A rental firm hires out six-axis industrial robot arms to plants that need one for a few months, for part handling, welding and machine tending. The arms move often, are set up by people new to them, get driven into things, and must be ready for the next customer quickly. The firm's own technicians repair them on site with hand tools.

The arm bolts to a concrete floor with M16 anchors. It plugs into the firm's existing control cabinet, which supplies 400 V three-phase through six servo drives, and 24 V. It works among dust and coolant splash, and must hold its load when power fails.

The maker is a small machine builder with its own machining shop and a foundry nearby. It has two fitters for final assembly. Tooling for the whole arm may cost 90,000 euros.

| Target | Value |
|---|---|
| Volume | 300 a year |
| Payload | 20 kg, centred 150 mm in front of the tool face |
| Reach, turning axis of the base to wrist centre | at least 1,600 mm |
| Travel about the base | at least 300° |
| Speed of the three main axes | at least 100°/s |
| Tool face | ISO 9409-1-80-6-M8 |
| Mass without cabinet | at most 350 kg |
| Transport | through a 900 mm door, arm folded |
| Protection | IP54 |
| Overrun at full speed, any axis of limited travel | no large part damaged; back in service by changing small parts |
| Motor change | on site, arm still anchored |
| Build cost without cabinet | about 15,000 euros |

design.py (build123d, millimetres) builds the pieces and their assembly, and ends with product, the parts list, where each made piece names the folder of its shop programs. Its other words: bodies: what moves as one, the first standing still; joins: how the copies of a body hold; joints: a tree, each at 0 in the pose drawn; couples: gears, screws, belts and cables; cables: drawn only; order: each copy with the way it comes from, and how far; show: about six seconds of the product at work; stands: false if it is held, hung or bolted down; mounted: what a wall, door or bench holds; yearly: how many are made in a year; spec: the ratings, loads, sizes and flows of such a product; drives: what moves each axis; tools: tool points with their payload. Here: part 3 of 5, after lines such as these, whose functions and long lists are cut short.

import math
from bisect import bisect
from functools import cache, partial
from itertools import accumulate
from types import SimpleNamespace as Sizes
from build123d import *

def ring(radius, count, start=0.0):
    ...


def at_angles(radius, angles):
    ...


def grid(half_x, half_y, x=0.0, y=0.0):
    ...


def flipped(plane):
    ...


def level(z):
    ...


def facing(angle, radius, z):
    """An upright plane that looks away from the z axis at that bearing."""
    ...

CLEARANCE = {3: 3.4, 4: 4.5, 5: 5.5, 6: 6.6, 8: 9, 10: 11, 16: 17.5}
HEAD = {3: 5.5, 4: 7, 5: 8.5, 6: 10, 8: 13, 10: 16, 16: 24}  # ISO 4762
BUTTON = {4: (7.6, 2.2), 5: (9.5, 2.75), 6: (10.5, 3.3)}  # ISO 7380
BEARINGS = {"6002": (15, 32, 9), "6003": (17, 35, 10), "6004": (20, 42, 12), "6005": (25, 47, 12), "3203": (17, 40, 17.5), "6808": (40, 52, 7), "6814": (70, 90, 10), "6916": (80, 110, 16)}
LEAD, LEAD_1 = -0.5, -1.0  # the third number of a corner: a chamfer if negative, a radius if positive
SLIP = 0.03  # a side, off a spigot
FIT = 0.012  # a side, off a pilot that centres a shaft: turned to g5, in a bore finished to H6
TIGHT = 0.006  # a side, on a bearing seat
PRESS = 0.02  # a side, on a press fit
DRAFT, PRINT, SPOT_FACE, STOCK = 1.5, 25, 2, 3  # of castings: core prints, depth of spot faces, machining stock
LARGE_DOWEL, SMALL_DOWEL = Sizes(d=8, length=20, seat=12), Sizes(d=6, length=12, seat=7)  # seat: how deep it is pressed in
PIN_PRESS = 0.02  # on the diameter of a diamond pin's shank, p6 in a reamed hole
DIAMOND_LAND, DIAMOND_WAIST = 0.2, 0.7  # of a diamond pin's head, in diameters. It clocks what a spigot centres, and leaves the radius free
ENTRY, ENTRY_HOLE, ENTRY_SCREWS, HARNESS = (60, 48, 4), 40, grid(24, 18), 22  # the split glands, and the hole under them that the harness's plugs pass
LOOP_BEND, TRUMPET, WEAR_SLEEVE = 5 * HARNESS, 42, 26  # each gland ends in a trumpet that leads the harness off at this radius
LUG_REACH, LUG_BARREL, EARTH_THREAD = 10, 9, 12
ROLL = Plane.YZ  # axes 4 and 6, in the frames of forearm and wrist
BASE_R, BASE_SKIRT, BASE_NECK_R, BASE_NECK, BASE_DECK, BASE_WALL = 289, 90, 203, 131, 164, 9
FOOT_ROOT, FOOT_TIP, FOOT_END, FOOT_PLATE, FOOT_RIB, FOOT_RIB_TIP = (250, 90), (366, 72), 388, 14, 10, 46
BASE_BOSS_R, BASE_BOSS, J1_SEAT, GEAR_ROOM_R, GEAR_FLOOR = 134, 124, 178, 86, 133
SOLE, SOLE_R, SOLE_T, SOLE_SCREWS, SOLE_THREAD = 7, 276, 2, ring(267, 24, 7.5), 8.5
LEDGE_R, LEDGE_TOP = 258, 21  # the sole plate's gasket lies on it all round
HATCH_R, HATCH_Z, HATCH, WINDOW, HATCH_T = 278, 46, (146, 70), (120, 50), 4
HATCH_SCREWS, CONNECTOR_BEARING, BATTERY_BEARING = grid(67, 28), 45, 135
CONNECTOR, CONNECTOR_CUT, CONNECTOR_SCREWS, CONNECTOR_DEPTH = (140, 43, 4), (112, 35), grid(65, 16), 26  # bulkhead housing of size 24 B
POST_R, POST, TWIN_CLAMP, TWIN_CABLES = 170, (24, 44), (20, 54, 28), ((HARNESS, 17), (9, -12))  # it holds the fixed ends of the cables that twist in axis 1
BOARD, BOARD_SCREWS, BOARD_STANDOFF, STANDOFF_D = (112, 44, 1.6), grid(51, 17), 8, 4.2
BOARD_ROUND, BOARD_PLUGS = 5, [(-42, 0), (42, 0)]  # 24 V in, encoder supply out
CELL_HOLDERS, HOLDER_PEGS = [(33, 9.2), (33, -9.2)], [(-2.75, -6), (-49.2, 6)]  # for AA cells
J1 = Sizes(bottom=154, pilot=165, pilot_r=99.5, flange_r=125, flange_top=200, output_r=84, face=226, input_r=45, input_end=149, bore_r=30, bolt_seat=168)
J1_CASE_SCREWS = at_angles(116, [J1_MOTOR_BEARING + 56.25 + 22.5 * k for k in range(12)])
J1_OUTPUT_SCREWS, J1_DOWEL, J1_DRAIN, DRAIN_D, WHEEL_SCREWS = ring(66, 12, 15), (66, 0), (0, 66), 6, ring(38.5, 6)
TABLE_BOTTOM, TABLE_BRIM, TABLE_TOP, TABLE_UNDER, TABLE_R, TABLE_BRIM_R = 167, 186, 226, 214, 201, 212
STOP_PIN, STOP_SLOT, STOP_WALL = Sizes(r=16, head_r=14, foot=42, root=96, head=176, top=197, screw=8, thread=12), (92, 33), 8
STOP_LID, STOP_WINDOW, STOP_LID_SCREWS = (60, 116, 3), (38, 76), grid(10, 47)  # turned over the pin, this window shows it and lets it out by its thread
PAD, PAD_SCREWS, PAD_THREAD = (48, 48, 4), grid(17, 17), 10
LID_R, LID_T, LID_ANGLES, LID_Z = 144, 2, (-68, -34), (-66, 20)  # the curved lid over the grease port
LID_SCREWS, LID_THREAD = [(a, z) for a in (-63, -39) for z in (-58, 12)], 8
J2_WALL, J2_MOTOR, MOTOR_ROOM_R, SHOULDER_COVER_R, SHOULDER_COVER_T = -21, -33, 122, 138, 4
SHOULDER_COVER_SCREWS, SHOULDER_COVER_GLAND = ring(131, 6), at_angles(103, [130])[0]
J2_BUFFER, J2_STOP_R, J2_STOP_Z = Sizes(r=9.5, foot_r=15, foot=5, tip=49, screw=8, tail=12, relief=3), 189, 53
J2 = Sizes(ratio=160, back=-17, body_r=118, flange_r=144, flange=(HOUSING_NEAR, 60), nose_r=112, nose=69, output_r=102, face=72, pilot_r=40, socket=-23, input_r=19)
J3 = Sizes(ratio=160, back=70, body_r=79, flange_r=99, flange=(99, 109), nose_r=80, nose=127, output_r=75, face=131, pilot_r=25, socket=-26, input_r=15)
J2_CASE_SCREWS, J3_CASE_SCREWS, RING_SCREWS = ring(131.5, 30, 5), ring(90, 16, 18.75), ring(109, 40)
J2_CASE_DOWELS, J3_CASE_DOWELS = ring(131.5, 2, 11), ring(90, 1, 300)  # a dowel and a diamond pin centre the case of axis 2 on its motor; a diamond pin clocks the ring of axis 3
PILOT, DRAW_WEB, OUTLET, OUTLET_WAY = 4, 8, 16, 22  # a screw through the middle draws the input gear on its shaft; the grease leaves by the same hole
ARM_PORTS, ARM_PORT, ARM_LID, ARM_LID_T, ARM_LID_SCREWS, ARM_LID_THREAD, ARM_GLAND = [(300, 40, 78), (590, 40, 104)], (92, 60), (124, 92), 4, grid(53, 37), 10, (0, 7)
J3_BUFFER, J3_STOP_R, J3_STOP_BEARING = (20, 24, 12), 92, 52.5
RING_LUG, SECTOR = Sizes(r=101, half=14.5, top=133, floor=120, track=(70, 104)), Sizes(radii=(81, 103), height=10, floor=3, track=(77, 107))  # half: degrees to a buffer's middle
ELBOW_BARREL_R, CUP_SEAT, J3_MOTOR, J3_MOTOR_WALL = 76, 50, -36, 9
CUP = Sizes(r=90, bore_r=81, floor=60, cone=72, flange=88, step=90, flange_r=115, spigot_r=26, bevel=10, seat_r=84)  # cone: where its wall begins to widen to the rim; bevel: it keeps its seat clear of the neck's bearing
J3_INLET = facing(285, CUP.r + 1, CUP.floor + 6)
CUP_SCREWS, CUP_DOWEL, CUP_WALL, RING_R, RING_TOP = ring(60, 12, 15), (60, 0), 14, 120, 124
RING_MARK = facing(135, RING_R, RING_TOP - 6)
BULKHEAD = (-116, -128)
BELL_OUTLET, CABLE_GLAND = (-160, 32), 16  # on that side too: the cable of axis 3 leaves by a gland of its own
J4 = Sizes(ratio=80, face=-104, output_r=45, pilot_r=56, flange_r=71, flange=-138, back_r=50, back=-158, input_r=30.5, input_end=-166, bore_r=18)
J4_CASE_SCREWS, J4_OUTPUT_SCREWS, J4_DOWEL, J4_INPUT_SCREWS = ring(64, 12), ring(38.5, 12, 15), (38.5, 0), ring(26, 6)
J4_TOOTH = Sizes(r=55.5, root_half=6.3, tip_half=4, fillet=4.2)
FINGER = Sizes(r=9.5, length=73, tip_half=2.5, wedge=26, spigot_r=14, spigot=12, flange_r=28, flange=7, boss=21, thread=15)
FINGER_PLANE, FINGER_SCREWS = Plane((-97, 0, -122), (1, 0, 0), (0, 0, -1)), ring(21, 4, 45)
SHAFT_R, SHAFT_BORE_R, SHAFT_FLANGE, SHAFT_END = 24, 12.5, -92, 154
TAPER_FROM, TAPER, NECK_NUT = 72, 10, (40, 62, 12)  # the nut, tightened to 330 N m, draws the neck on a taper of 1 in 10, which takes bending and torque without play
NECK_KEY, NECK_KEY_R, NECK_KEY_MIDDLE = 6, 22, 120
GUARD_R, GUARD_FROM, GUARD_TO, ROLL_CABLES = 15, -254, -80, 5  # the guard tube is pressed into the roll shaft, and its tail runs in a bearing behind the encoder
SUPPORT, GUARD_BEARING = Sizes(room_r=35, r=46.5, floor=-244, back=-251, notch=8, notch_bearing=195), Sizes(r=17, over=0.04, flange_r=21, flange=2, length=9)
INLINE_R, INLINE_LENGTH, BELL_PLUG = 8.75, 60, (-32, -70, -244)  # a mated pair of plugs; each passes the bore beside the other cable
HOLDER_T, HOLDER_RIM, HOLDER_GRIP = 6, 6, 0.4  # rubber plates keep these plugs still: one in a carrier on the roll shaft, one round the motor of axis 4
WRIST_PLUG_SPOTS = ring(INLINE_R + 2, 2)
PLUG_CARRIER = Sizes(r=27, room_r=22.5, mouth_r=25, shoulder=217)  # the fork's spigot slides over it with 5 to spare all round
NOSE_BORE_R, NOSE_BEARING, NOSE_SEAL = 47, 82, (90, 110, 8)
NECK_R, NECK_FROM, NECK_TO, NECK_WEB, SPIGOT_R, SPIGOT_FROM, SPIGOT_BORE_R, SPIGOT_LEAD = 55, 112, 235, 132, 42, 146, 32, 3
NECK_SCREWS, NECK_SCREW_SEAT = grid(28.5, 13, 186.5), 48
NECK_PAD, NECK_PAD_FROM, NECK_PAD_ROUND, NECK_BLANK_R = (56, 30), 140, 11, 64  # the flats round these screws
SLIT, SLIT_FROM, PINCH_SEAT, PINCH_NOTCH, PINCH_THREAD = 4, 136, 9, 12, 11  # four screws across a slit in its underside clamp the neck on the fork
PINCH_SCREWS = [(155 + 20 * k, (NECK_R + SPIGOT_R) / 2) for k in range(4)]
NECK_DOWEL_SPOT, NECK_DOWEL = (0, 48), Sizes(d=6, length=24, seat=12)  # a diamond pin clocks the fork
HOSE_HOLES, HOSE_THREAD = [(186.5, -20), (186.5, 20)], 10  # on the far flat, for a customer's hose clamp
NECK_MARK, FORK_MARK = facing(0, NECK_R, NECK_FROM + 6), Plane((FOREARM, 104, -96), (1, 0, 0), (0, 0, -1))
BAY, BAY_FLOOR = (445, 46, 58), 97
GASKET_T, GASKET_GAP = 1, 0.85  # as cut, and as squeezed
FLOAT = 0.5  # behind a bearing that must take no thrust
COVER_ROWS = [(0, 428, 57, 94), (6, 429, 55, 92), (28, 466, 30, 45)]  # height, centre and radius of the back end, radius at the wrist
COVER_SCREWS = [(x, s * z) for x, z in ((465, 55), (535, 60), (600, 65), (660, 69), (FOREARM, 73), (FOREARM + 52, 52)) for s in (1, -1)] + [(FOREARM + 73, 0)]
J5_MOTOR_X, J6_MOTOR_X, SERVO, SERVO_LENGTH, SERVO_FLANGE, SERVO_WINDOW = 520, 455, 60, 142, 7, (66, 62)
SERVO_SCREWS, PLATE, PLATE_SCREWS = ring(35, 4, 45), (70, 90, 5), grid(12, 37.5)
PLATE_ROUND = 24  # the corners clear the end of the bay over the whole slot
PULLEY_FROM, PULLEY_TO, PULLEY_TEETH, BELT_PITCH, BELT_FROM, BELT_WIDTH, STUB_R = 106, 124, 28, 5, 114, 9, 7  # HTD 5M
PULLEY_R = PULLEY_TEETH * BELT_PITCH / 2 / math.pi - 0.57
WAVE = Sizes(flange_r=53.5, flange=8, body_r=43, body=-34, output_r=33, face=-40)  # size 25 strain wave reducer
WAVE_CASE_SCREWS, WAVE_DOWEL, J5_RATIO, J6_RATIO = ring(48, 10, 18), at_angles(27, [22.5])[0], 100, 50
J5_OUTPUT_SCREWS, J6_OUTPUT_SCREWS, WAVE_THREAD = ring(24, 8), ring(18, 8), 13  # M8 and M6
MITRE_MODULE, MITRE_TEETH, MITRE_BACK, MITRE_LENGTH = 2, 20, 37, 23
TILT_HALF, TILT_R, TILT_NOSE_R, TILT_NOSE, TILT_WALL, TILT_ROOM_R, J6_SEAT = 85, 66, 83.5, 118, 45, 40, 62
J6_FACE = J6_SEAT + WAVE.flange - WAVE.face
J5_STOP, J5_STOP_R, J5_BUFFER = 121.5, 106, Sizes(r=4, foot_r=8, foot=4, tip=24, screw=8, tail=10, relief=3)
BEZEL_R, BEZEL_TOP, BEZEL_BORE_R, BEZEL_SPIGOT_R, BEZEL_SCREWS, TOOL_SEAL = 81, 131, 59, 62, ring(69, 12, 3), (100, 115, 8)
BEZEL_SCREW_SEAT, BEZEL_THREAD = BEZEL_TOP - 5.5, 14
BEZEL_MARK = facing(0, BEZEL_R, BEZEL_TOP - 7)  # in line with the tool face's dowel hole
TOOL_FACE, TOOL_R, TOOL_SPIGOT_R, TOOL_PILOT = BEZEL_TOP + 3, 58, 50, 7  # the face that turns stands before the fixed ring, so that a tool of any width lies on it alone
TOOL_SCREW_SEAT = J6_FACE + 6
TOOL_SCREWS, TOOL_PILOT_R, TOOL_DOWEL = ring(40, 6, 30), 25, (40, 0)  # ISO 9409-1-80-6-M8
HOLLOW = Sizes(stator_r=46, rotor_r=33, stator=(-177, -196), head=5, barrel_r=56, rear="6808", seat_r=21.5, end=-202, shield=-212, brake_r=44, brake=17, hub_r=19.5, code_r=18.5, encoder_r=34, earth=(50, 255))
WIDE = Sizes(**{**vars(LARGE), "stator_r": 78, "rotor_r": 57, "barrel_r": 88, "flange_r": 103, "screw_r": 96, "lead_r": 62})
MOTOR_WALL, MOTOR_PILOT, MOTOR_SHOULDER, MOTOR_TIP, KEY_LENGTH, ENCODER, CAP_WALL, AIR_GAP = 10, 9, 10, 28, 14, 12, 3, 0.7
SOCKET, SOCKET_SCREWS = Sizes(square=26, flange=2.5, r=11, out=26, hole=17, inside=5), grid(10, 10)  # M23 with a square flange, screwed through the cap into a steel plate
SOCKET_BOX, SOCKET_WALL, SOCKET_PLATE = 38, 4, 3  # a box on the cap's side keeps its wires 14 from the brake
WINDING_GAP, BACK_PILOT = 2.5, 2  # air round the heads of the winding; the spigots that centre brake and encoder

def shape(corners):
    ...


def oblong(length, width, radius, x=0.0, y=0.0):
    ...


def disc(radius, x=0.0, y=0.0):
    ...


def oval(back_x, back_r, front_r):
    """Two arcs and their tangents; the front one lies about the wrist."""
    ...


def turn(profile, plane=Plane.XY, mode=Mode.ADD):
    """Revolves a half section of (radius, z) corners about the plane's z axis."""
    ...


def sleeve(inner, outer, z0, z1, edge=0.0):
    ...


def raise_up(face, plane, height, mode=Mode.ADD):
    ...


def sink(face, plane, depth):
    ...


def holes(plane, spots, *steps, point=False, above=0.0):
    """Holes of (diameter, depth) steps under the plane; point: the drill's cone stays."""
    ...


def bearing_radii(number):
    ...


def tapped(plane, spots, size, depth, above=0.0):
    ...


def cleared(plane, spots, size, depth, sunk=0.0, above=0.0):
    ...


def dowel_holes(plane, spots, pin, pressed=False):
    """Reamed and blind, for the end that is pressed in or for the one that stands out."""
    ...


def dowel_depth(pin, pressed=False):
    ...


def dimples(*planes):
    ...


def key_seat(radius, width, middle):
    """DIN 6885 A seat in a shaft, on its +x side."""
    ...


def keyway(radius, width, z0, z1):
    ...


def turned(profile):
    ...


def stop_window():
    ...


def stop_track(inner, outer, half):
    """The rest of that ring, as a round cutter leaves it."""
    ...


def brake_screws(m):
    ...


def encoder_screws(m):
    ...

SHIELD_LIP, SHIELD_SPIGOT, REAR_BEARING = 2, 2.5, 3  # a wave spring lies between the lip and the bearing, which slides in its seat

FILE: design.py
STOP_PIN_PROFILE = [(0, STOP_PIN.foot), (STOP_PIN.r - 0.1, STOP_PIN.foot, -2), (STOP_PIN.r - 0.1, STOP_PIN.head - 4), (STOP_PIN.head_r, STOP_PIN.head), (STOP_PIN.head_r, STOP_PIN.top, LEAD), (0, STOP_PIN.top)]


def make_stop_pin():
    with BuildPart() as pin:
        turn(STOP_PIN_PROFILE)
        tapped(level(STOP_PIN.top), [(0, 0)], STOP_PIN.screw, STOP_PIN.thread)
    return pin.part


def shoulder_buffer_profile(b=J2_BUFFER):
    return [(0, -b.tail), (b.screw / 2, -b.tail, LEAD_1), (b.screw / 2, -b.relief), (b.screw / 2 - 1, -b.relief), (b.screw / 2 - 1, 0), (b.foot_r, 0, LEAD), (b.foot_r, b.foot, LEAD), (b.r, b.foot, 2), (b.r, b.tip, LEAD), (0, b.tip)]


def make_shoulder_buffer():
    return turned(shoulder_buffer_profile())


def make_wrist_buffer():
    return turned(shoulder_buffer_profile(J5_BUFFER))


STOP_FINGER = [(0, -FINGER.length), (FINGER.r, -FINGER.length, LEAD), (FINGER.r, -FINGER.spigot, 3), (FINGER.spigot_r - SLIP, -FINGER.spigot, LEAD), (FINGER.spigot_r - SLIP, 0), (FINGER.flange_r, 0, LEAD),
               (FINGER.flange_r, FINGER.flange, LEAD), (0, FINGER.flange)]


def make_stop_finger():
    with BuildPart() as finger:
        turn(STOP_FINGER)
        for way in (1, -1):
            raise_up(shape([(way * FINGER.tip_half, -FINGER.length), (way * FINGER.r, FINGER.wedge - FINGER.length), (way * (FINGER.r + 1), FINGER.wedge - FINGER.length), (way * (FINGER.r + 1), -FINGER.length)]),
                     ROLL.offset(-FINGER.r - 1), 2 * FINGER.r + 2, Mode.SUBTRACT)
        cleared(level(FINGER.flange), FINGER_SCREWS, 6, FINGER.flange)
    return finger.part


CUP_SEAL = (2 * J3.input_r, 42, 7)
REDUCER_CUP = [(CUP_SEAL[1] / 2 - 3, CUP_SEAT - 6), (CUP.spigot_r - FIT, CUP_SEAT - 6, LEAD), (CUP.spigot_r - FIT, CUP_SEAT), (CUP.r, CUP_SEAT, -CUP.bevel), (CUP.r, CUP.cone, 6), (CUP.flange_r, CUP.flange), (CUP.flange_r, J3.flange[1], LEAD),
               (J3.flange_r + FIT, J3.flange[1], LEAD_1), (J3.flange_r + FIT, CUP.step, 2), (CUP.bore_r, CUP.step, LEAD_1), (CUP.bore_r, CUP.floor, 5), (CUP_SEAL[1] / 2, CUP.floor, LEAD), (CUP_SEAL[1] / 2, CUP.floor - CUP_SEAL[2]),
               (CUP_SEAL[1] / 2 - 3, CUP.floor - CUP_SEAL[2])]


def make_reducer_cup():
    with BuildPart() as cup:
        turn(REDUCER_CUP)
        cleared(level(CUP.floor), CUP_SCREWS, 8, CUP.floor - CUP_SEAT)
        tapped(level(J3.flange[1]), RING_SCREWS, 5, 12)
        dowel_holes(*under(CUP_SEAT, [CUP_DOWEL]), SMALL_DOWEL)
        holes(J3_INLET, [(0, 0)], (10, CUP.r - CUP.bore_r + 3))
    return cup.part


ELBOW_RING = [(J3.nose_r + SLIP, J3.flange[1], LEAD_1), (RING_R, J3.flange[1], LEAD_1), (RING_R, RING_TOP, LEAD_1), (RING_LUG.r, RING_TOP), (RING_LUG.r, RING_LUG.top, LEAD), (J3.nose_r + SLIP, RING_LUG.top, LEAD)]
RING_TRACK = Plane(Rot(0, 0, J3_STOP_BEARING)).offset(RING_LUG.floor)


def make_elbow_ring():
    with BuildPart() as elbow_ring:
        turn(ELBOW_RING)
        top, thick = level(RING_TOP), RING_TOP - J3.flange[1]
        cleared(top, RING_SCREWS, 5, thick)
        raise_up(stop_track(*RING_LUG.track, RING_LUG.half), RING_TRACK, RING_LUG.top - RING_LUG.floor, Mode.SUBTRACT)
        holes(top, J3_CASE_SCREWS, (8, thick))
        dowel_holes(flipped(Plane((*J3_CASE_DOWELS[0], J3.flange[1]))), [(0, 0)], SMALL_DOWEL, pressed=True)
        dimples(RING_MARK)
    return elbow_ring.part


def taper_r(z):
    return SHAFT_R - (z - TAPER_FROM) / TAPER / 2


NUT_R, NUT_THREAD = NECK_NUT[0] / 2, NECK_WEB + 1
ROLL_SHAFT = [(25 + SLIP, J4.face, LEAD), (J4_TOOTH.r, J4.face, LEAD), (J4_TOOTH.r, SHAFT_FLANGE, LEAD), (SHAFT_R, SHAFT_FLANGE, -2), (SHAFT_R, TAPER_FROM), (taper_r(NECK_WEB - 2), NECK_WEB - 2),
              (NUT_R - 1.2, NECK_WEB - 2), (NUT_R - 1.2, NUT_THREAD), (NUT_R, NUT_THREAD), (NUT_R, SHAFT_END, LEAD_1), (SHAFT_BORE_R, SHAFT_END, LEAD),
              (SHAFT_BORE_R, GUARD_TO), (GUARD_R, GUARD_TO), (GUARD_R, J4.face + PILOT, LEAD), (25 + SLIP, J4.face + PILOT)]


def flange_section():
    """The roll shaft's flange with its tooth."""
    t = J4_TOOTH
    half = lambda r: t.root_half + (t.tip_half - t.root_half) * (r - J4.output_r) / (t.r - J4.output_r)
    with BuildSketch() as outline:
        Circle(J4.output_r)
        add(shape([(way * half(r), r) for way, r in ((1, SHAFT_R), (1, t.r + 1), (-1, t.r + 1), (-1, SHAFT_R))]))
        fillet([corner for corner in outline.vertices() if SHAFT_R < corner.Y < t.r], t.fillet)
    return outline.face()


def flange_trim():
    """What is milled off the turned flange."""
    with BuildPart() as trim:
        raise_up((disc(J4_TOOTH.r + 2) - flange_section()).face(), level(J4.face), SHAFT_FLANGE - J4.face)
    return trim.part


def make_roll_shaft():
    with BuildPart() as shaft:
        turn(ROLL_SHAFT)
        add(flange_trim(), mode=Mode.SUBTRACT)
        cleared(level(SHAFT_FLANGE), J4_OUTPUT_SCREWS, 5, SHAFT_FLANGE - J4.face, sunk=5)
        dowel_holes(flipped(level(J4.face)), [J4_DOWEL], SMALL_DOWEL, pressed=True)
        key_seat(NECK_KEY_R, NECK_KEY, NECK_KEY_MIDDLE)
    return shaft.part


GUARD_TUBE = [(SHAFT_BORE_R, GUARD_FROM), (GUARD_R - SLIP, GUARD_FROM, LEAD), (GUARD_R - SLIP, J4.face + PILOT - 1), (GUARD_R + PRESS, J4.face + PILOT), (GUARD_R + PRESS, GUARD_TO, LEAD), (SHAFT_BORE_R, GUARD_TO)]


def make_guard_tube():
    return turned(GUARD_TUBE)

BRAKE_BACK = HOLLOW.shield - HOLLOW.brake
GUARD_SUPPORT = [(GUARD_BEARING.r, SUPPORT.back, LEAD), (SUPPORT.r, SUPPORT.back, LEAD_1), (SUPPORT.r, BRAKE_BACK + BACK_PILOT, LEAD), (HOLLOW.brake_r + FIT, BRAKE_BACK + BACK_PILOT, LEAD), (HOLLOW.brake_r + FIT, BRAKE_BACK),
                 (SUPPORT.room_r, BRAKE_BACK), (SUPPORT.room_r, SUPPORT.floor), (GUARD_BEARING.r, SUPPORT.floor, LEAD)]
SUPPORT_NOTCH = Plane(Rot(0, 0, SUPPORT.notch_bearing)).offset(BRAKE_BACK - 10)  # for the encoder's lead


def make_guard_support():
    with BuildPart() as support:
        turn(GUARD_SUPPORT)
        cleared(level(BRAKE_BACK), brake_screws(HOLLOW), 4, BRAKE_BACK - SUPPORT.back)
        raise_up(shape(grid(10, SUPPORT.notch / 2, SUPPORT.r - 6)), SUPPORT_NOTCH, 15, Mode.SUBTRACT)
    return support.part


def plug_carrier_profile(thread_r=NUT_R, c=PLUG_CARRIER):
    """It is screwed on the end of the roll shaft, against the neck nut."""
    foot, top = NECK_WEB + NECK_NUT[2], c.shoulder + HOLDER_T + 1
    return [(thread_r, foot), (c.r, foot, LEAD), (c.r, top, LEAD), (c.mouth_r, top, LEAD_1), (c.mouth_r, c.shoulder), (c.room_r, c.shoulder), (c.room_r, SHAFT_END), (thread_r, SHAFT_END)]


def make_plug_carrier():
    return turned(plug_carrier_profile())


NECK_SEAT_R = bearing_radii("6916")[0] - FIT  # it slides into the bearing, and swells to fill it as the taper is drawn up
NECK = [(SHAFT_R, TAPER_FROM, LEAD_1), (NECK_SEAT_R, TAPER_FROM, LEAD_1), (NECK_SEAT_R, NOSE_BEARING + 16 + FLOAT), (NOSE_SEAL[0] / 2, NOSE_BEARING + 16 + FLOAT, LEAD_1), (NOSE_SEAL[0] / 2, NECK_FROM), (NECK_R, NECK_FROM, LEAD_1),
        (NECK_R, NECK_PAD_FROM), (NECK_BLANK_R, NECK_PAD_FROM), (NECK_BLANK_R, NECK_TO), (SPIGOT_R, NECK_TO, LEAD_1), (SPIGOT_R, NECK_WEB), (taper_r(NECK_WEB), NECK_WEB, LEAD)]
SLIT_PLANE = Plane((0, -SPIGOT_R + 1, 0), (0, 0, 1), (0, -1, 0))


def neck_side(way, out=NECK_PAD[0]):
    """Way 1 is the far side."""
    return Plane((way * out, 0, 0), (0, 0, 1), (way, 0, 0))


def neck_section():
    with BuildSketch() as outline:
        Circle(NECK_R)
        Rectangle(2 * NECK_PAD[0], 2 * NECK_PAD[1])
        fillet([corner for corner in outline.vertices() if abs(corner.X) < NECK_R], NECK_PAD_ROUND)
    return outline.face()


def neck_slit():
    return oblong(NECK_TO + 10 - SLIT_FROM, SLIT, SLIT / 2, (NECK_TO + 10 + SLIT_FROM) / 2)


def neck_trim():
    """What is milled off the turned blank, round the flats."""
    with BuildPart() as trim:
        raise_up((disc(NECK_BLANK_R + 1) - neck_section()).face(), level(NECK_PAD_FROM), NECK_TO - NECK_PAD_FROM)
    return trim.part


def make_neck():
    with BuildPart() as neck:
        turn(NECK)
        add(neck_trim(), mode=Mode.SUBTRACT)
        keyway(NECK_KEY_R, NECK_KEY, TAPER_FROM, NECK_WEB)
        for way in (1, -1):
            cleared(neck_side(way), NECK_SCREWS, 6, 20, sunk=NECK_PAD[0] - NECK_SCREW_SEAT)
        tapped(neck_side(1), HOSE_HOLES, 6, HOSE_THREAD)
        for x, y in PINCH_SCREWS:
            raise_up(oblong(PINCH_NOTCH, PINCH_NOTCH + 20, PINCH_NOTCH / 2, x, y + 10), neck_side(1, PINCH_SEAT), NECK_PAD[0], Mode.SUBTRACT)
        cleared(neck_side(1, PINCH_SEAT), PINCH_SCREWS, 6, PINCH_SEAT)
        tapped(neck_side(1, -SLIT / 2), PINCH_SCREWS, 6, PINCH_THREAD, above=1)
        raise_up(neck_slit(), SLIT_PLANE, NECK_R - SPIGOT_R + 2, Mode.SUBTRACT)
        dowel_holes(level(NECK_TO), [NECK_DOWEL_SPOT], NECK_DOWEL)
        dimples(NECK_MARK)
    return neck.part


CARRIER_TOP = BAY_FLOOR + WAVE.flange
COLLAR_R, COLLAR = 10.5, (MITRE_BACK + BEARINGS["3203"][2], PULLEY_FROM - BEARINGS["6003"][2])  # gear and pulley clamp the inner rings against it
BEVEL_CARRIER = [(20 - TIGHT, MITRE_BACK + 1, LEAD), (26, MITRE_BACK + 1, LEAD_1), (26, TILT_HALF - 11), (35 + TIGHT, TILT_HALF - 11, LEAD_1), (35 + TIGHT, TILT_HALF + FLOAT), (37.5, TILT_HALF + FLOAT), (37.5, TILT_HALF + 1.5),
                 (WAVE.body_r - SLIP, TILT_HALF + 1.5, LEAD_1), (WAVE.body_r - SLIP, BAY_FLOOR), (WAVE.flange_r, BAY_FLOOR, LEAD), (WAVE.flange_r, CARRIER_TOP, LEAD), (17.5 - TIGHT, CARRIER_TOP, LEAD), (17.5 - TIGHT, COLLAR[1] - FLOAT),
                 (15, COLLAR[1] - FLOAT), (15, COLLAR[0]), (20 - TIGHT, COLLAR[0])]


def make_bevel_carrier():
    with BuildPart() as carrier:
        turn(BEVEL_CARRIER)
        cleared(level(CARRIER_TOP), WAVE_CASE_SCREWS, 5, WAVE.flange)
    return carrier.part


STUB_KEY, JOURNAL_R, MITRE_FRONT = 5, 8.5, MITRE_BACK - MITRE_LENGTH
MITRE_KEY, PULLEY_KEY = MITRE_BACK - 10, PULLEY_FROM + 8.5
CROSS_SHAFT = [(0, MITRE_FRONT + 1), (STUB_R - SLIP / 2, MITRE_FRONT + 1, LEAD), (STUB_R - SLIP / 2, MITRE_BACK + 0.2), (JOURNAL_R + TIGHT, MITRE_BACK + 0.2, LEAD), (JOURNAL_R + TIGHT, COLLAR[0]), (COLLAR_R, COLLAR[0]),
               (COLLAR_R, COLLAR[1]), (JOURNAL_R + TIGHT, COLLAR[1]), (JOURNAL_R + TIGHT, PULLEY_FROM - 0.2, LEAD), (STUB_R - SLIP / 2, PULLEY_FROM - 0.2), (STUB_R - SLIP / 2, PULLEY_TO - 1, LEAD), (0, PULLEY_TO - 1)]


def make_cross_shaft():
    with BuildPart() as shaft:
        turn(CROSS_SHAFT)
        for end, middle in ((flipped(level(MITRE_FRONT + 1)), MITRE_KEY), (level(PULLEY_TO - 1), PULLEY_KEY)):
            key_seat(STUB_R, STUB_KEY, middle)
            tapped(end, [(0, 0)], 5, 11)
    return shaft.part


PULLEY_FLANGE_R, GROOVE, GROOVE_DEPTH = 25.5, 3.2, 2.2
PULLEY = [(STUB_R, PULLEY_FROM, LEAD), (11, PULLEY_FROM), (11, BELT_FROM - 3), (PULLEY_FLANGE_R, BELT_FROM - 3), (PULLEY_FLANGE_R, BELT_FROM - 1), (PULLEY_R, BELT_FROM - 1), (PULLEY_R, PULLEY_TO), (STUB_R, PULLEY_TO, LEAD)]


def make_pulley():
    with BuildPart() as pulley:
        turn(PULLEY)
        with BuildSketch(level(BELT_FROM - 1)):
            with PolarLocations(PULLEY_R - GROOVE_DEPTH + GROOVE / 2 + 2, PULLEY_TEETH):
                SlotCenterToCenter(4, GROOVE)
        extrude(amount=PULLEY_TO - BELT_FROM + 1, mode=Mode.SUBTRACT)
        keyway(STUB_R, STUB_KEY, PULLEY_FROM, PULLEY_TO)
    return pulley.part


TOOL_FLANGE = [(0, J6_FACE), (WAVE.output_r + SLIP, J6_FACE), (WAVE.output_r + SLIP, J6_FACE - PILOT, LEAD), (TOOL_SEAL[0] / 2, J6_FACE - PILOT, LEAD_1), (TOOL_SEAL[0] / 2, TILT_NOSE + 2), (TOOL_R, TILT_NOSE + 2, LEAD),
               (TOOL_R, TOOL_FACE - 6, LEAD), (TOOL_SPIGOT_R - FIT, TOOL_FACE - 6), (TOOL_SPIGOT_R - FIT, TOOL_FACE, LEAD), (TOOL_PILOT_R, TOOL_FACE, LEAD), (TOOL_PILOT_R, TOOL_FACE - TOOL_PILOT), (0, TOOL_FACE - TOOL_PILOT)]


def make_tool_flange():
    """The face is ISO 9409-1-80-6-M8: spigot 100 h8, pilot 50 H7, six M8 and a dowel hole 8 H7 on a circle of 80."""
    with BuildPart() as flange:
        turn(TOOL_FLANGE)
        cleared(level(TOOL_FACE - TOOL_PILOT), J6_OUTPUT_SCREWS, 6, TOOL_FACE - TOOL_PILOT - J6_FACE, sunk=TOOL_FACE - TOOL_PILOT - TOOL_SCREW_SEAT)
        dowel_holes(flipped(level(J6_FACE)), [WAVE_DOWEL], SMALL_DOWEL, pressed=True)
        tapped(level(TOOL_FACE), TOOL_SCREWS, 8, 12)
        holes(level(TOOL_FACE), [TOOL_DOWEL], (8, 10), point=True)
    return flange.part


CAP_PLUG_R, CAP_GROOVE_R, CAP_GROOVE = TOOL_PILOT_R - 0.15, TOOL_PILOT_R - 1.2, (TOOL_FACE - 4, TOOL_FACE - 1.8)  # for a cord of 1.5
FLANGE_CAP = [(0, TOOL_FACE - 6), (CAP_PLUG_R, TOOL_FACE - 6, LEAD_1), (CAP_PLUG_R, CAP_GROOVE[0]), (CAP_GROOVE_R, CAP_GROOVE[0]), (CAP_GROOVE_R, CAP_GROOVE[1]), (CAP_PLUG_R, CAP_GROOVE[1]), (CAP_PLUG_R, TOOL_FACE),
              (TOOL_R, TOOL_FACE, -0.8), (TOOL_R, TOOL_FACE + 1.5), (0, TOOL_FACE + 1.5)]


def make_flange_cap():
    """Shuts the tool face until a tool is fitted; its O-ring holds it, and a blade under the bevel lifts it out."""
    return turned(FLANGE_CAP)


BEZEL = [(TOOL_SEAL[1] / 2, J6_FACE - 1.5, LEAD), (BEZEL_SPIGOT_R - SLIP, J6_FACE - 1.5, LEAD), (BEZEL_SPIGOT_R - SLIP, TILT_NOSE), (BEZEL_R, TILT_NOSE, LEAD), (BEZEL_R, BEZEL_TOP, -2), (BEZEL_BORE_R, BEZEL_TOP, LEAD_1),
         (BEZEL_BORE_R, TILT_NOSE + 1), (TOOL_SEAL[1] / 2 - 3, TILT_NOSE + 1), (TOOL_SEAL[1] / 2 - 3, TILT_NOSE - 1), (TOOL_SEAL[1] / 2, TILT_NOSE - 1)]


def make_flange_ring():
    with BuildPart() as bezel:
        turn(BEZEL)
        cleared(level(BEZEL_TOP), BEZEL_SCREWS, 5, BEZEL_TOP - TILT_NOSE, sunk=BEZEL_TOP - BEZEL_SCREW_SEAT)
        dimples(BEZEL_MARK)
    return bezel.part


# ---- Pieces cut from sheet

def flat_piece(outline, thickness, *patterns):
    """A plate on z = 0 with (diameter, spots) patterns of holes."""
    with BuildPart() as plate:
        raise_up(outline, Plane.XY, thickness)
        for d, spots in patterns:
            holes(level(thickness), spots, (d, thickness))
    return plate.part


def make_sole_plate():
    return flat_piece(disc(SOLE_R), SOLE_T, (CLEARANCE[5], SOLE_SCREWS))


def make_sole_gasket():
    return flat_piece(disc(SOLE_R), GASKET_T, (2 * LEDGE_R, [(0, 0)]), (CLEARANCE[5], SOLE_SCREWS))


def stop_lid(thickness):
    return flat_piece(oblong(*STOP_LID[:2], 24), thickness, (CLEARANCE[5], STOP_LID_SCREWS))


def make_stop_lid():
    return stop_lid(STOP_LID[2])


def make_stop_lid_gasket():
    with BuildPart() as gasket:
        add(stop_lid(GASKET_T))
        sink(stop_window(), level(GASKET_T), GASKET_T)
    return gasket.part


def make_socket_plate():
    return flat_piece(oblong(SOCKET.square, SOCKET.square, 2), SOCKET_PLATE, (SOCKET.hole, [(0, 0)]), (3, SOCKET_SCREWS))


def make_connector_plate():
    with BuildPart() as plate:
        add(flat_piece(oblong(*HATCH, 8), HATCH_T, (CLEARANCE[5], HATCH_SCREWS), (4, CONNECTOR_SCREWS)))
        sink(oblong(*CONNECTOR_CUT, 2), level(HATCH_T), HATCH_T)
    return plate.part


def make_hatch_gasket():
    with BuildPart() as gasket:
        add(flat_piece(oblong(*HATCH, 8), GASKET_T, (CLEARANCE[5], HATCH_SCREWS)))
        sink(oblong(*WINDOW, 10), level(GASKET_T), GASKET_T)
    return gasket.part


def make_battery_hatch():
    return flat_piece(oblong(*HATCH, 8), HATCH_T, (CLEARANCE[5], HATCH_SCREWS), (STANDOFF_D, BOARD_SCREWS))


def make_base_board():
    return flat_piece(oblong(*BOARD[:2], BOARD_ROUND), BOARD[2], (3.2, BOARD_SCREWS), (2.65, [(x + u, y + v) for x, y in CELL_HOLDERS for u, v in HOLDER_PEGS]))


def make_shoulder_cover():
    return flat_piece(disc(SHOULDER_COVER_R), SHOULDER_COVER_T, (2 * WIDE.barrel_r + 1, [(0, 0)]), (CLEARANCE[5], SHOULDER_COVER_SCREWS), (CABLE_GLAND, [SHOULDER_COVER_GLAND]))


ARM_GLAND_SCREWS = [(x + ARM_GLAND[0], y + ARM_GLAND[1]) for x, y in ENTRY_SCREWS]


def make_arm_lid():
    return flat_piece(oblong(*ARM_LID, 12), ARM_LID_T, (CLEARANCE[5], ARM_LID_SCREWS), (ENTRY_HOLE, [ARM_GLAND]), (5, ARM_GLAND_SCREWS))


def make_pulley_flange():
    return flat_piece(disc(PULLEY_FLANGE_R), 2, (CLEARANCE[5], [(0, 0)]))


def make_cover_gasket():
    with BuildPart() as gasket:
        raise_up(Face(oval(*COVER_ROWS[0][1:])), Plane.XY, GASKET_T)
        sink(Face(oval(*BAY)), level(GASKET_T), GASKET_T)
        cleared(level(GASKET_T), COVER_SCREWS, 4, GASKET_T)
    return gasket.part


def make_motor_plate():
    with BuildPart() as plate:
        raise_up(oblong(*PLATE[:2], PLATE_ROUND), Plane.XY, PLATE[2])
        holes(level(PLATE[2]), [(0, 0)], (50.4, PLATE[2]))
        holes(level(PLATE[2]), SERVO_SCREWS, (5, PLATE[2]))
        with BuildSketch():
            with Locations(*PLATE_SCREWS):
                SlotCenterToCenter(4, CLEARANCE[5])  # the belt is tightened in these
        extrude(amount=PLATE[2], mode=Mode.SUBTRACT)
    return plate.part


def make_stop_pad():
    with BuildPart() as pad:
        raise_up(oblong(*PAD[:2], 4), Plane.XY, PAD[2])
        with Locations(level(PAD[2])), Locations(*PAD_SCREWS):
            CounterSinkHole(CLEARANCE[4] / 2, 4.5, counter_sink_angle=90)
    return pad.part


def ring_sector(inner, outer, first, last):
    (a, m, b), (c, n, d) = (at_angles(r, (first, (first + last) / 2, last)) for r in (inner, outer))
    return Face(Wire([Edge.make_three_point_arc(a, m, b), Edge.make_line(b, d), Edge.make_three_point_arc(d, n, c), Edge.make_line(c, a)]))


def make_elbow_buffer():
    width, length, thickness = J3_BUFFER
    return flat_piece(shape(grid(width / 2, length / 2)), thickness)


def make_shoulder_lid():
    with BuildPart() as lid:
        raise_up(ring_sector(LID_R, LID_R + LID_T, *LID_ANGLES), level(LID_Z[0]), LID_Z[1] - LID_Z[0])
        for angle, z in LID_SCREWS:
            cleared(facing(angle, LID_R + LID_T, z), [(0, 0)], 4, LID_T + 1)
    return lid.part


# ---- Bought parts, drawn to their outside sizes

def hex_socket(top, across, depth):
    sink(shape(ring(across / math.sqrt(3), 6)), level(top), depth)


@cache
def cap_screw(size, length):
    with BuildPart() as screw:
        turn([(0, -length), (size / 2, -length, -min(0.12 * size, 0.6)), (size / 2, 0), (HEAD[size] / 2, 0), (HEAD[size] / 2, size, -0.09 * size), (0, size)])
        hex_socket(size, 0.8 * size, 0.55 * size)
    return screw.part


@cache
def button_screw(size, length):
    d, high = BUTTON[size]
    with BuildPart() as screw:
        turn([(0, -length), (size / 2, -length, -0.5), (size / 2, 0), (d / 2, 0), (d / 2, 0.15 * high), (0.45 * d, 0.4 * high), (0.21 * d, high), (0, high)])
        hex_socket(high, 0.6 * size, 0.55 * high)
    return screw.part


@cache
def sunk_screw(size, length):
    with BuildPart() as screw:
        turn([(0, -length), (size / 2, -length, -0.4), (size / 2, -0.62 * size), (1.12 * size, 0), (0, 0)])
        hex_socket(0, 0.6 * size, 0.4 * size)
    return screw.part


def make_floor_anchor():
    return cap_screw(16, FOOT_PLATE - SPOT_FACE)


def dowel(d, length):
    return turned(sleeve(0, d / 2, 0, length, -min(0.1 * d, 1.2)))


def diamond_pin(pin):
    """A shank of p6 that is pressed in, and a head of f7 that is relieved to two lands on +y and -y."""
    r, land, waist = pin.d / 2, DIAMOND_LAND * pin.d / 2, DIAMOND_WAIST * pin.d / 2
    with BuildPart() as diamond:
        add(dowel(pin.d + PIN_PRESS, pin.length))
        turn(sleeve(r - FIT, pin.d, pin.length / 2, pin.length), mode=Mode.SUBTRACT)
        sink((disc(pin.d) - shape([(waist, 0), (land, r), (0, r + 1), (-land, r), (-waist, 0), (-land, -r), (0, -r - 1), (land, -r)])).face(), level(pin.length), pin.length / 2)
    return diamond.part


def washer(bore, outside, thick):
    return turned(sleeve(bore / 2, outside / 2, 0, thick))


def wave_spring(m):
    outside = BEARINGS[m.rear][1]
    return washer(outside - 6, outside - 0.5, REAR_BEARING - SHIELD_LIP)


def make_standoff():
    with BuildPart() as standoff:
        turn(sleeve(0, STANDOFF_D / 2 + PRESS, 0, BOARD_STANDOFF + HATCH_T))
        holes(level(BOARD_STANDOFF + HATCH_T), [(0, 0)], (3, 6.5))
    return standoff.part


def parallel_key(width):
    with BuildPart() as key:
        raise_up(oblong(KEY_LENGTH, width, width / 2), level(-0.6 * width), width)
    return key.part


def inner_ring(number):
    inner, outer, width = bearing_radii(number)
    return turned(sleeve(inner, inner + 0.32 * (outer - inner), 0, width))


def outer_ring(number):
    inner, outer, width = bearing_radii(number)
    race = inner + 0.32 * (outer - inner) + 0.3
    return turned([(race, 0), (outer, 0, -0.3), (outer, width, -0.3), (race, width)])


def lip_seal(bore, outside, width):
    r, rim = bore / 2, outside / 2
    return turned([(r + 1, 0), (rim, 0), (rim, width, -0.4), (rim - 1.5, width), (rim - 1.5, 1.5), (r + 2.5, 1.5), (r + 2, width - 1), (r, width - 2), (r + 1, 2)])


def o_ring(bore, cord):
    with BuildPart() as seal:
        Torus((bore + cord) / 2, cord / 2)
    return seal.part


def make_dust_seal():
    return turned(sleeve(TABLE_R - 10, TABLE_R - 1, BASE_DECK, TABLE_BOTTOM))


def fitting(size, inside, outside, bore):
    """A gland or round connector: thread toward -z, hexagon and body toward +z."""
    with BuildPart() as piece:
        turn([(bore / 2, -inside), (size / 2, -inside, -0.5), (size / 2, 0), (0.56 * size, 0), (0.56 * size, outside, 3), (bore / 2, outside)])
        raise_up((shape(ring(0.68 * size, 6)) - disc(size / 2)).face(), Plane.XY, 4)
    return piece.part


def make_supply_connector():
    """The housing stands on z = 0; its frame of modules reaches through the plate."""
    with BuildPart() as housing:
        raise_up(oblong(*CONNECTOR[:2], 4), Plane.XY, CONNECTOR[2])
        raise_up(oblong(120, CONNECTOR[1], 4), Plane.XY, 28)
        raise_up(oblong(CONNECTOR_CUT[0] - 2, CONNECTOR_CUT[1] - 1, 2), Plane.XY, -CONNECTOR_DEPTH)
        sink(oblong(*CONNECTOR_CUT, 2), level(28), 12)
        cleared(level(CONNECTOR[2]), CONNECTOR_SCREWS, 4, CONNECTOR[2])
    return housing.part


def make_motor_socket():
    with BuildPart() as socket:
        raise_up(oblong(SOCKET.square, SOCKET.square, 3), Plane.XY, SOCKET.flange)
        turn([(0, -SOCKET.inside), (SOCKET.hole / 2 - 0.1, -SOCKET.inside, LEAD), (SOCKET.hole / 2 - 0.1, 0), (SOCKET.r, 0), (SOCKET.r, SOCKET.out, 3), (0, SOCKET.out)])
        cleared(level(SOCKET.flange), SOCKET_SCREWS, 3, SOCKET.flange)
    return socket.part


INSERT_CONE, INSERT_SQUEEZE = (17, 15.5, 3), 0.8  # foot, top and height: the gland's screws draw this cone shut on the harness


def make_harness_gland():
    (foot, top, high), bore, bend = INSERT_CONE, HARNESS / 2 + 0.3, LOOP_BEND - HARNESS / 2
    flare = lambda z, wall: (bore + bend - math.sqrt((bend - wall) ** 2 - (z - ENTRY[2]) ** 2), z)
    inside, outside = ([flare(z, wall) for z in (ENTRY[2], TRUMPET / 2, TRUMPET)] for wall in (0, 3.5))
    with BuildPart() as gland:
        raise_up(oblong(*ENTRY[:2], 5), Plane.XY, ENTRY[2])
        turn(Face(Wire([Edge.make_three_point_arc(*inside), Edge.make_three_point_arc(inside[2], flare(TRUMPET + 1.5, 1.75), outside[2]), Edge.make_three_point_arc(*outside[::-1]), Edge.make_line(outside[0], inside[0])])))
        turn([(0, 0), (foot - INSERT_SQUEEZE, 0), (top - INSERT_SQUEEZE, high), (bore, high), (bore, ENTRY[2]), (0, ENTRY[2])], mode=Mode.SUBTRACT)
        cleared(level(ENTRY[2]), ENTRY_SCREWS, 5, ENTRY[2])
    return gland.part


def make_gland_insert():
    """Gasket and sealing sleeve in one."""
    foot, top, high = INSERT_CONE
    with BuildPart() as insert:
        add(flat_piece(oblong(*ENTRY[:2], 5), GASKET_T, (CLEARANCE[5], ENTRY_SCREWS)))
        turn([(0, -6), (ENTRY_HOLE / 2 - 0.1, -6, LEAD_1), (ENTRY_HOLE / 2 - 0.1, GASKET_T), (foot, GASKET_T), (top, GASKET_GAP + high), (0, GASKET_GAP + high)])
        holes(level(GASKET_GAP + high), [(0, 0)], (HARNESS, 12))
    return insert.part


def make_twin_clamp():
    length, width, high = TWIN_CLAMP
    with BuildPart() as clamp:
        raise_up(oblong(length, width, 3, 0, 6), Plane.XY, high)
        for d, y in TWIN_CABLES:
            holes(ROLL.offset(length / 2), [(y, high / 2)], (d, length))
        cleared(level(high), [(0, 0)], 6, high)
    return clamp.part


def make_neck_nut():
    thread, outside, high = NECK_NUT
    with BuildPart() as nut:
        turn(sleeve(thread / 2, outside / 2, 0, high, LEAD))
        with PolarLocations(outside / 2, 4):
            Box(7, 8, 2 * high, mode=Mode.SUBTRACT)
    return nut.part


def earth_lug(size):
    with BuildPart() as lug:
        raise_up(oblong(2 * size, 2 * size + LUG_REACH, size - 0.1, 0, LUG_REACH / 2), Plane.XY, 1)
        turn(sleeve(0, 2.5, 0, LUG_BARREL), Plane((0, LUG_REACH, 0)))
        holes(level(1), [(0, 0)], (size + 0.3, 1))
    return lug.part


def make_inline_plug():
    return turned(sleeve(3.5, INLINE_R, 0, INLINE_LENGTH, LEAD))


def make_wrist_plug_holder():
    return flat_piece(disc(PLUG_CARRIER.mouth_r + HOLDER_GRIP), HOLDER_T, (2 * (INLINE_R - HOLDER_GRIP), WRIST_PLUG_SPOTS))


def make_bell_plug_holder():
    spot = BELL_PLUG[:2]
    with BuildSketch() as outline:
        Circle(HOLLOW.barrel_r + HOLDER_RIM)
        SlotCenterPoint((0.8 * spot[0], 0.8 * spot[1]), spot, 2 * (INLINE_R + HOLDER_RIM))
    return flat_piece(outline.face(), HOLDER_T, (2 * (HOLLOW.barrel_r - HOLDER_GRIP), [(0, 0)]), (2 * (INLINE_R - HOLDER_GRIP), [spot]))


def make_guard_bush():
    bore, rim = SHAFT_BORE_R - 2, GUARD_FROM - 3
    return turned([(bore, rim, 2.5), (GUARD_R + 1, rim), (GUARD_R + 1, GUARD_FROM), (SHAFT_BORE_R - SLIP, GUARD_FROM), (SHAFT_BORE_R - SLIP, GUARD_FROM + 8, LEAD), (bore, GUARD_FROM + 8, LEAD_1)])


def make_guard_bearing():
    b, top = GUARD_BEARING, SUPPORT.floor + GUARD_BEARING.flange
    return turned([(GUARD_R + SLIP, top - b.length), (b.r + b.over, top - b.length, LEAD), (b.r + b.over, SUPPORT.floor), (b.flange_r, SUPPORT.floor), (b.flange_r, top), (GUARD_R + SLIP, top, LEAD)])


def make_cable_clamp():
    with BuildPart() as bush:
        turn(sleeve(0, SHAFT_BORE_R + 0.2, 0, 12, LEAD))
        holes(level(12), ring(ROLL_CABLES, 2), (7, 12))
    return bush.part


def make_inspection_plug():
    with BuildPart() as plug:
        turn([(0, -5), (8, -5), (8, 0), (11, 0), (11, 2, -0.5), (0, 2)])
        sink(shape(grid(1, 7)), level(2), 1.5)
    return plug.part


def stator(m):
    """Bonded in, with its stack against a shoulder: a warm aluminium housing would grow away from a press fit."""
    (top, bottom), bore, rim = m.stator, m.rotor_r + AIR_GAP, m.stator_r - SLIP
    inner, outer = m.rotor_r + WINDING_GAP, m.stator_r - 2 * WINDING_GAP
    head = lambda z, way: [(inner, z), (inner, z + way * m.head, 1.5), (outer, z + way * m.head, 1.5), (outer, z)]
    return turned([(bore, top), *head(top, 1), (rim, top, LEAD), (rim, bottom, LEAD), *head(bottom, -1)[::-1], (bore, bottom)])


def rotor(m):
    return turned(sleeve(m.seat_r, m.rotor_r, m.stator[1], m.stator[0]))


def brake_magnet(m):
    """Its front bore takes the end shield's spigot, its rear bore the encoder's."""
    front, inner, z = bearing_radii(m.rear)[1], m.hub_r + 5, m.shield
    with BuildPart() as magnet:
        turn([(front, z), (m.brake_r, z), (m.brake_r, z - m.brake), (inner, z - m.brake), (inner, z - 8), (m.brake_r - 9, z - 8), (m.brake_r - 9, z - 3), (front, z - 3)])
        cleared(level(z), brake_screws(m), 4, m.brake)
        holes(flipped(level(z - m.brake)), encoder_screws(m), (3, 6))
    return magnet.part


def hub_disc(bore_r, hub_r, rim_r, top, bottom, disc_top, disc_bottom):
    return turned([(bore_r, top), (hub_r, top), (hub_r, disc_top), (rim_r, disc_top), (rim_r, disc_bottom), (hub_r, disc_bottom), (hub_r, bottom), (bore_r, bottom)])


def brake_disc(m):
    return hub_disc(m.hub_r, m.hub_r + 3.5, m.brake_r - 10, m.shield - 1, m.shield - 14, m.shield - 3.2, m.shield - 7.8)


def encoder_head(m):
    inner, z = m.hub_r + 3, m.shield - m.brake
    with BuildPart() as head:
        turn([(inner, z + BACK_PILOT), (inner + 2 - FIT, z + BACK_PILOT, LEAD), (inner + 2 - FIT, z), (m.encoder_r, z), (m.encoder_r, z - ENCODER),
              (inner, z - ENCODER), (inner, z - 7), (m.encoder_r - 8, z - 7), (m.encoder_r - 8, z - 4), (inner, z - 4)])
        cleared(flipped(level(z - ENCODER)), encoder_screws(m), 3, ENCODER, sunk=4)
    return head.part


def encoder_disc(m):
    z = m.shield - m.brake
    return hub_disc(m.code_r, m.hub_r + 2.5, m.encoder_r - 9, z - 1, z - 10, z - 4.8, z - 6.2)


RUN = 0.05  # a side, between the parts of a bought unit
BIG_CORD, J1_FACE_RING = 3, 46.5
J1_O_RING, J2_O_RING, J3_O_RING = J1_SEAT - 6, J2.flange[0] - 8, sum(J3.flange) / 2  # heights of the grooves in the reducers' pilots


def o_groove(radius, z):
    turn(sleeve(radius - 0.8 * BIG_CORD, radius + 1, z - 2, z + 2), mode=Mode.SUBTRACT)


def make_axis_1_reducer_case():
    inner = J1.output_r + RUN
    with BuildPart() as case:
        turn([(inner, J1.pilot), (J1.pilot_r - SLIP, J1.pilot, LEAD_1), (J1.pilot_r - SLIP, J1_SEAT), (J1.flange_r, J1_SEAT), (J1.flange_r, J1.flange_top), (J1.pilot_r, J1.flange_top), (J1.pilot_r, TABLE_UNDER - 3),
              (inner, TABLE_UNDER - 3), (inner, J1.flange_top + RUN), (inner + 7, J1.flange_top + RUN), (inner + 7, J1_SEAT - RUN), (inner, J1_SEAT - RUN)])
        o_groove(J1.pilot_r, J1_O_RING)
        holes(level(J1.flange_top), J1_CASE_SCREWS, (10, J1.flange_top - J1_SEAT))
    return case.part


def make_axis_1_reducer_output():
    rim = J1.output_r - SLIP
    with BuildPart() as carrier:
        turn([(J1.input_r + RUN, J1.bottom + 1), (rim, J1.bottom + 1), (rim, J1_SEAT), (rim + 7, J1_SEAT), (rim + 7, J1.flange_top), (rim, J1.flange_top), (rim, J1.face, LEAD_1), (J1.bore_r, J1.face),
              (J1.bore_r, J1.face - 12), (J1.input_r + 4 + RUN, J1.face - 12), (J1.input_r + 4 + RUN, J1.face - 24 - RUN), (J1.input_r + RUN, J1.face - 24 - RUN)])
        turn(sleeve(J1_FACE_RING - 2, J1_FACE_RING + 2, J1.face - 0.8 * BIG_CORD, J1.face), mode=Mode.SUBTRACT)
        cleared(flipped(level(J1.bottom + 1)), J1_OUTPUT_SCREWS, 10, J1.face - J1.bottom, sunk=J1.bolt_seat - J1.bottom - 1)
        dowel_holes(level(J1.face), [J1_DOWEL], LARGE_DOWEL, pressed=True)
        holes(level(J1.face), [J1_DRAIN], (DRAIN_D, J1.face - J1.flange_top))
    return carrier.part


def make_axis_1_reducer_input():
    with BuildPart() as sleeve_gear:
        turn(sleeve(J1.bore_r, J1.input_r, J1.input_end, J1.face - 12 - RUN))
        turn(sleeve(J1.bore_r, J1.input_r + 4, J1.face - 24, J1.face - 12 - RUN))
        holes(flipped(level(J1.input_end)), WHEEL_SCREWS, (6, 13))
    return sleeve_gear.part


def carrier_rib(j):
    """Where a coaxial reducer's main bearings hold its carrier."""
    return j.back + 14, j.flange[1] - 4

def cycloidal_case(j):
    inner, (z0, z1), rib = j.output_r - 6 + RUN, j.flange, carrier_rib(j)
    with BuildPart() as case:
        turn([(inner, j.back), (j.body_r - SLIP, j.back, LEAD_1), (j.body_r - SLIP, z0), (j.flange_r, z0, LEAD), (j.flange_r, z1, LEAD), (j.nose_r, z1), (j.nose_r, j.nose, LEAD_1), (j.output_r + RUN, j.nose),
              (j.output_r + RUN, rib[1] - RUN), (inner, rib[1] - RUN), (inner, rib[0] + 10 + RUN), (inner + 5, rib[0] + 10 + RUN), (inner + 5, rib[0] - RUN), (inner, rib[0] - RUN)])
        o_groove(*((j.body_r, J2_O_RING) if j is J2 else (j.flange_r, J3_O_RING)))
        screws, size, dowels, pin = (J2_CASE_SCREWS, 10, J2_CASE_DOWELS, LARGE_DOWEL) if j is J2 else (J3_CASE_SCREWS, 8, J3_CASE_DOWELS, SMALL_DOWEL)
        cleared(level(z1), screws, size, z1 - z0)
        holes(level(z0 + dowel_depth(pin) if j is J2 else z1), dowels, (pin.d, dowel_depth(pin)))
    return case.part


def cycloidal_output(j, spots, dowel_spot):
    inner, rib = j.output_r - 6, carrier_rib(j)
    with BuildPart() as carrier:
        turn([(j.input_r + RUN, j.back + 1), (inner, j.back + 1), (inner, rib[0]), (inner + 5, rib[0]), (inner + 5, rib[0] + 10), (inner, rib[0] + 10), (inner, rib[1]), (j.output_r, rib[1]), (j.output_r, j.face),
              (j.pilot_r - SLIP, j.face), (j.pilot_r - SLIP, j.face + PILOT, LEAD), (0, j.face + PILOT), (0, j.face - 14), (j.input_r + RUN, j.face - 14)])
        holes(level(j.face), spots, (10, 19))
        holes(level(j.face + PILOT), [(0, 0)], (OUTLET, PILOT + 14))
        dowel_holes(level(j.face), [dowel_spot], LARGE_DOWEL, pressed=True)
    return carrier.part


def socket_floor(j):
    return j.socket + MOTOR_TIP - MOTOR_SHOULDER


def cycloidal_input(j, m):
    """The input gear. The floor of its keyed socket is drawn against the end of the rotor shaft."""
    mouth, floor, top = j.socket + 0.5, socket_floor(j), j.face - 14 - RUN
    with BuildPart() as gear:
        turn([(m.end_r, mouth, LEAD), (j.input_r, mouth, LEAD_1), (j.input_r, top), (0, top), (0, floor), (m.end_r, floor)])
        keyway(m.end_r, m.key, mouth, floor)
        cleared(level(top), [(0, 0)], m.screw, top - floor, sunk=top - floor - DRAW_WEB)
    return gear.part


def make_axis_4_reducer_case():
    inner = J4.output_r + RUN
    with BuildPart() as case:
        turn([(inner, J4.face - 4), (J4.pilot_r - SLIP, J4.face - 4, LEAD), (J4.pilot_r - SLIP, BULKHEAD[1]), (J4.flange_r, BULKHEAD[1]), (J4.flange_r, J4.flange), (J4.back_r, J4.flange), (J4.back_r, J4.back, LEAD),
              (J4.input_r + RUN, J4.back), (J4.input_r + RUN, J4.back + 7), (inner, J4.back + 7), (inner, J4.face - 20 - RUN), (inner + 3, J4.face - 20 - RUN), (inner + 3, J4.face - 12 + RUN), (inner, J4.face - 12 + RUN)])
        cleared(level(BULKHEAD[1]), J4_CASE_SCREWS, 5, BULKHEAD[1] - J4.flange)
    return case.part


def make_axis_4_reducer_output():
    with BuildPart() as spline:
        turn([(GUARD_R + 1.5, J4.face + PILOT - 1), (25, J4.face + PILOT - 1, LEAD), (25, J4.face), (J4.output_r, J4.face), (J4.output_r, J4.face - 12), (J4.output_r + 3, J4.face - 12), (J4.output_r + 3, J4.face - 20),
              (J4.output_r, J4.face - 20), (J4.output_r, J4.back + 8), (J4.output_r - 2, J4.back + 8), (J4.output_r - 2, J4.face - 14), (GUARD_R + 1.5, J4.face - 14)])
        holes(level(J4.face), J4_OUTPUT_SCREWS, (5, 11))
        dowel_holes(level(J4.face), [J4_DOWEL], SMALL_DOWEL)
    return spline.part


def make_axis_4_reducer_input():
    with BuildPart() as generator:
        turn([(GUARD_R + 1.5, J4.face - 16), (J4.input_r, J4.face - 16), (J4.input_r, J4.back + 20), (J4.output_r - 2 - RUN, J4.back + 20), (J4.output_r - 2 - RUN, J4.back + 7 + RUN), (J4.input_r, J4.back + 7 + RUN),
              (J4.input_r, J4.input_end), (J4.bore_r, J4.input_end), (J4.bore_r, J4.input_end + 5), (GUARD_R + 1.5, J4.input_end + 5)])
        holes(flipped(level(J4.input_end)), J4_INPUT_SCREWS, (3, 8))
    return generator.part


def wave_case(nose):
    """nose: how far its input bearing housing stands beyond the flange."""
    inner, top = WAVE.output_r + RUN, WAVE.flange + nose
    with BuildPart() as case:
        turn([(inner, WAVE.body), (WAVE.body_r - SLIP, WAVE.body, LEAD), (WAVE.body_r - SLIP, 0), (WAVE.flange_r - SLIP, 0), (WAVE.flange_r - SLIP, WAVE.flange, LEAD), *([(22, WAVE.flange), (22, top)] if nose else []),
              (JOURNAL_R + RUN, top), (JOURNAL_R + RUN, -5), (inner, -5), (inner, -22 + RUN), (inner + 4, -22 + RUN), (inner + 4, -30 - RUN), (inner, -30 - RUN)])
        cleared(level(WAVE.flange), WAVE_CASE_SCREWS, 5, WAVE.flange)
    return case.part


def wave_output(spots, size):
    with BuildPart() as spline:
        turn([(0, WAVE.face), (WAVE.output_r - SLIP, WAVE.face, LEAD), (WAVE.output_r - SLIP, -30), (WAVE.output_r + 4, -30), (WAVE.output_r + 4, -22), (WAVE.output_r, -22), (WAVE.output_r, -6), (WAVE.output_r - 2, -6), (WAVE.output_r - 2, -24), (0, -24)])
        holes(flipped(level(WAVE.face)), spots, (size, WAVE_THREAD))
        dowel_holes(flipped(Plane((*WAVE_DOWEL, WAVE.face))), [(0, 0)], SMALL_DOWEL)
    return spline.part


def stub_end(shoulder, tip, key_middle):
    turn(sleeve(0, STUB_R - SLIP / 2, shoulder, tip))
    key_seat(STUB_R, STUB_KEY, key_middle)
    holes(level(tip), [(0, 0)], (5, 12))


PULLEY_STUB = tuple(z - BAY_FLOOR for z in (PULLEY_FROM, PULLEY_TO - 1, PULLEY_KEY))
MITRE_STUB = tuple(J6_SEAT + WAVE.flange - z for z in (MITRE_BACK, MITRE_FRONT + 1, MITRE_KEY))


def wave_input(stub):
    with BuildPart() as generator:
        turn([(0, -17), (WAVE.output_r - 2 - RUN, -17), (WAVE.output_r - 2 - RUN, -5 - RUN), (JOURNAL_R, -5 - RUN), (JOURNAL_R, stub[0]), (0, stub[0])])
        stub_end(*stub)
    return generator.part


SERVO_PLUG = -SERVO_LENGTH - 7


def make_wrist_motor():
    with BuildPart() as case:
        raise_up(shape([(*p, -3) for p in grid(SERVO / 2, SERVO / 2)]), Plane.XY, -SERVO_LENGTH)
        turn(sleeve(0, 25, 0, 3))
        raise_up(oblong(22, 40, 3), level(-SERVO_LENGTH), -14)
        turn([(0, 3), (JOURNAL_R + RUN, 3), (JOURNAL_R + RUN, -14), (17 + RUN, -14), (17 + RUN, -84), (0, -84)], mode=Mode.SUBTRACT)
        cleared(Plane.XY, SERVO_SCREWS, 5, SERVO_FLANGE)
        for x, y in grid(SERVO / 2, SERVO / 2):
            sink(oblong(21, 21, 4, x, y), level(-SERVO_FLANGE), SERVO_LENGTH)
    return case.part


def make_wrist_motor_rotor():
    with BuildPart() as shaft:
        turn([(0, -84 + RUN), (17, -84 + RUN), (17, -14 - RUN), (JOURNAL_R, -14 - RUN), (JOURNAL_R, PULLEY_STUB[0]), (0, PULLEY_STUB[0])])
        stub_end(*PULLEY_STUB)
    return shaft.part


def belt(centres):
    with BuildPart() as loop:
        with BuildSketch(level(BELT_FROM)):
            SlotCenterToCenter(centres, 2 * PULLEY_R + 3.5)
            SlotCenterToCenter(centres, 2 * PULLEY_R, mode=Mode.SUBTRACT)
        extrude(amount=BELT_WIDTH)
    return loop.part
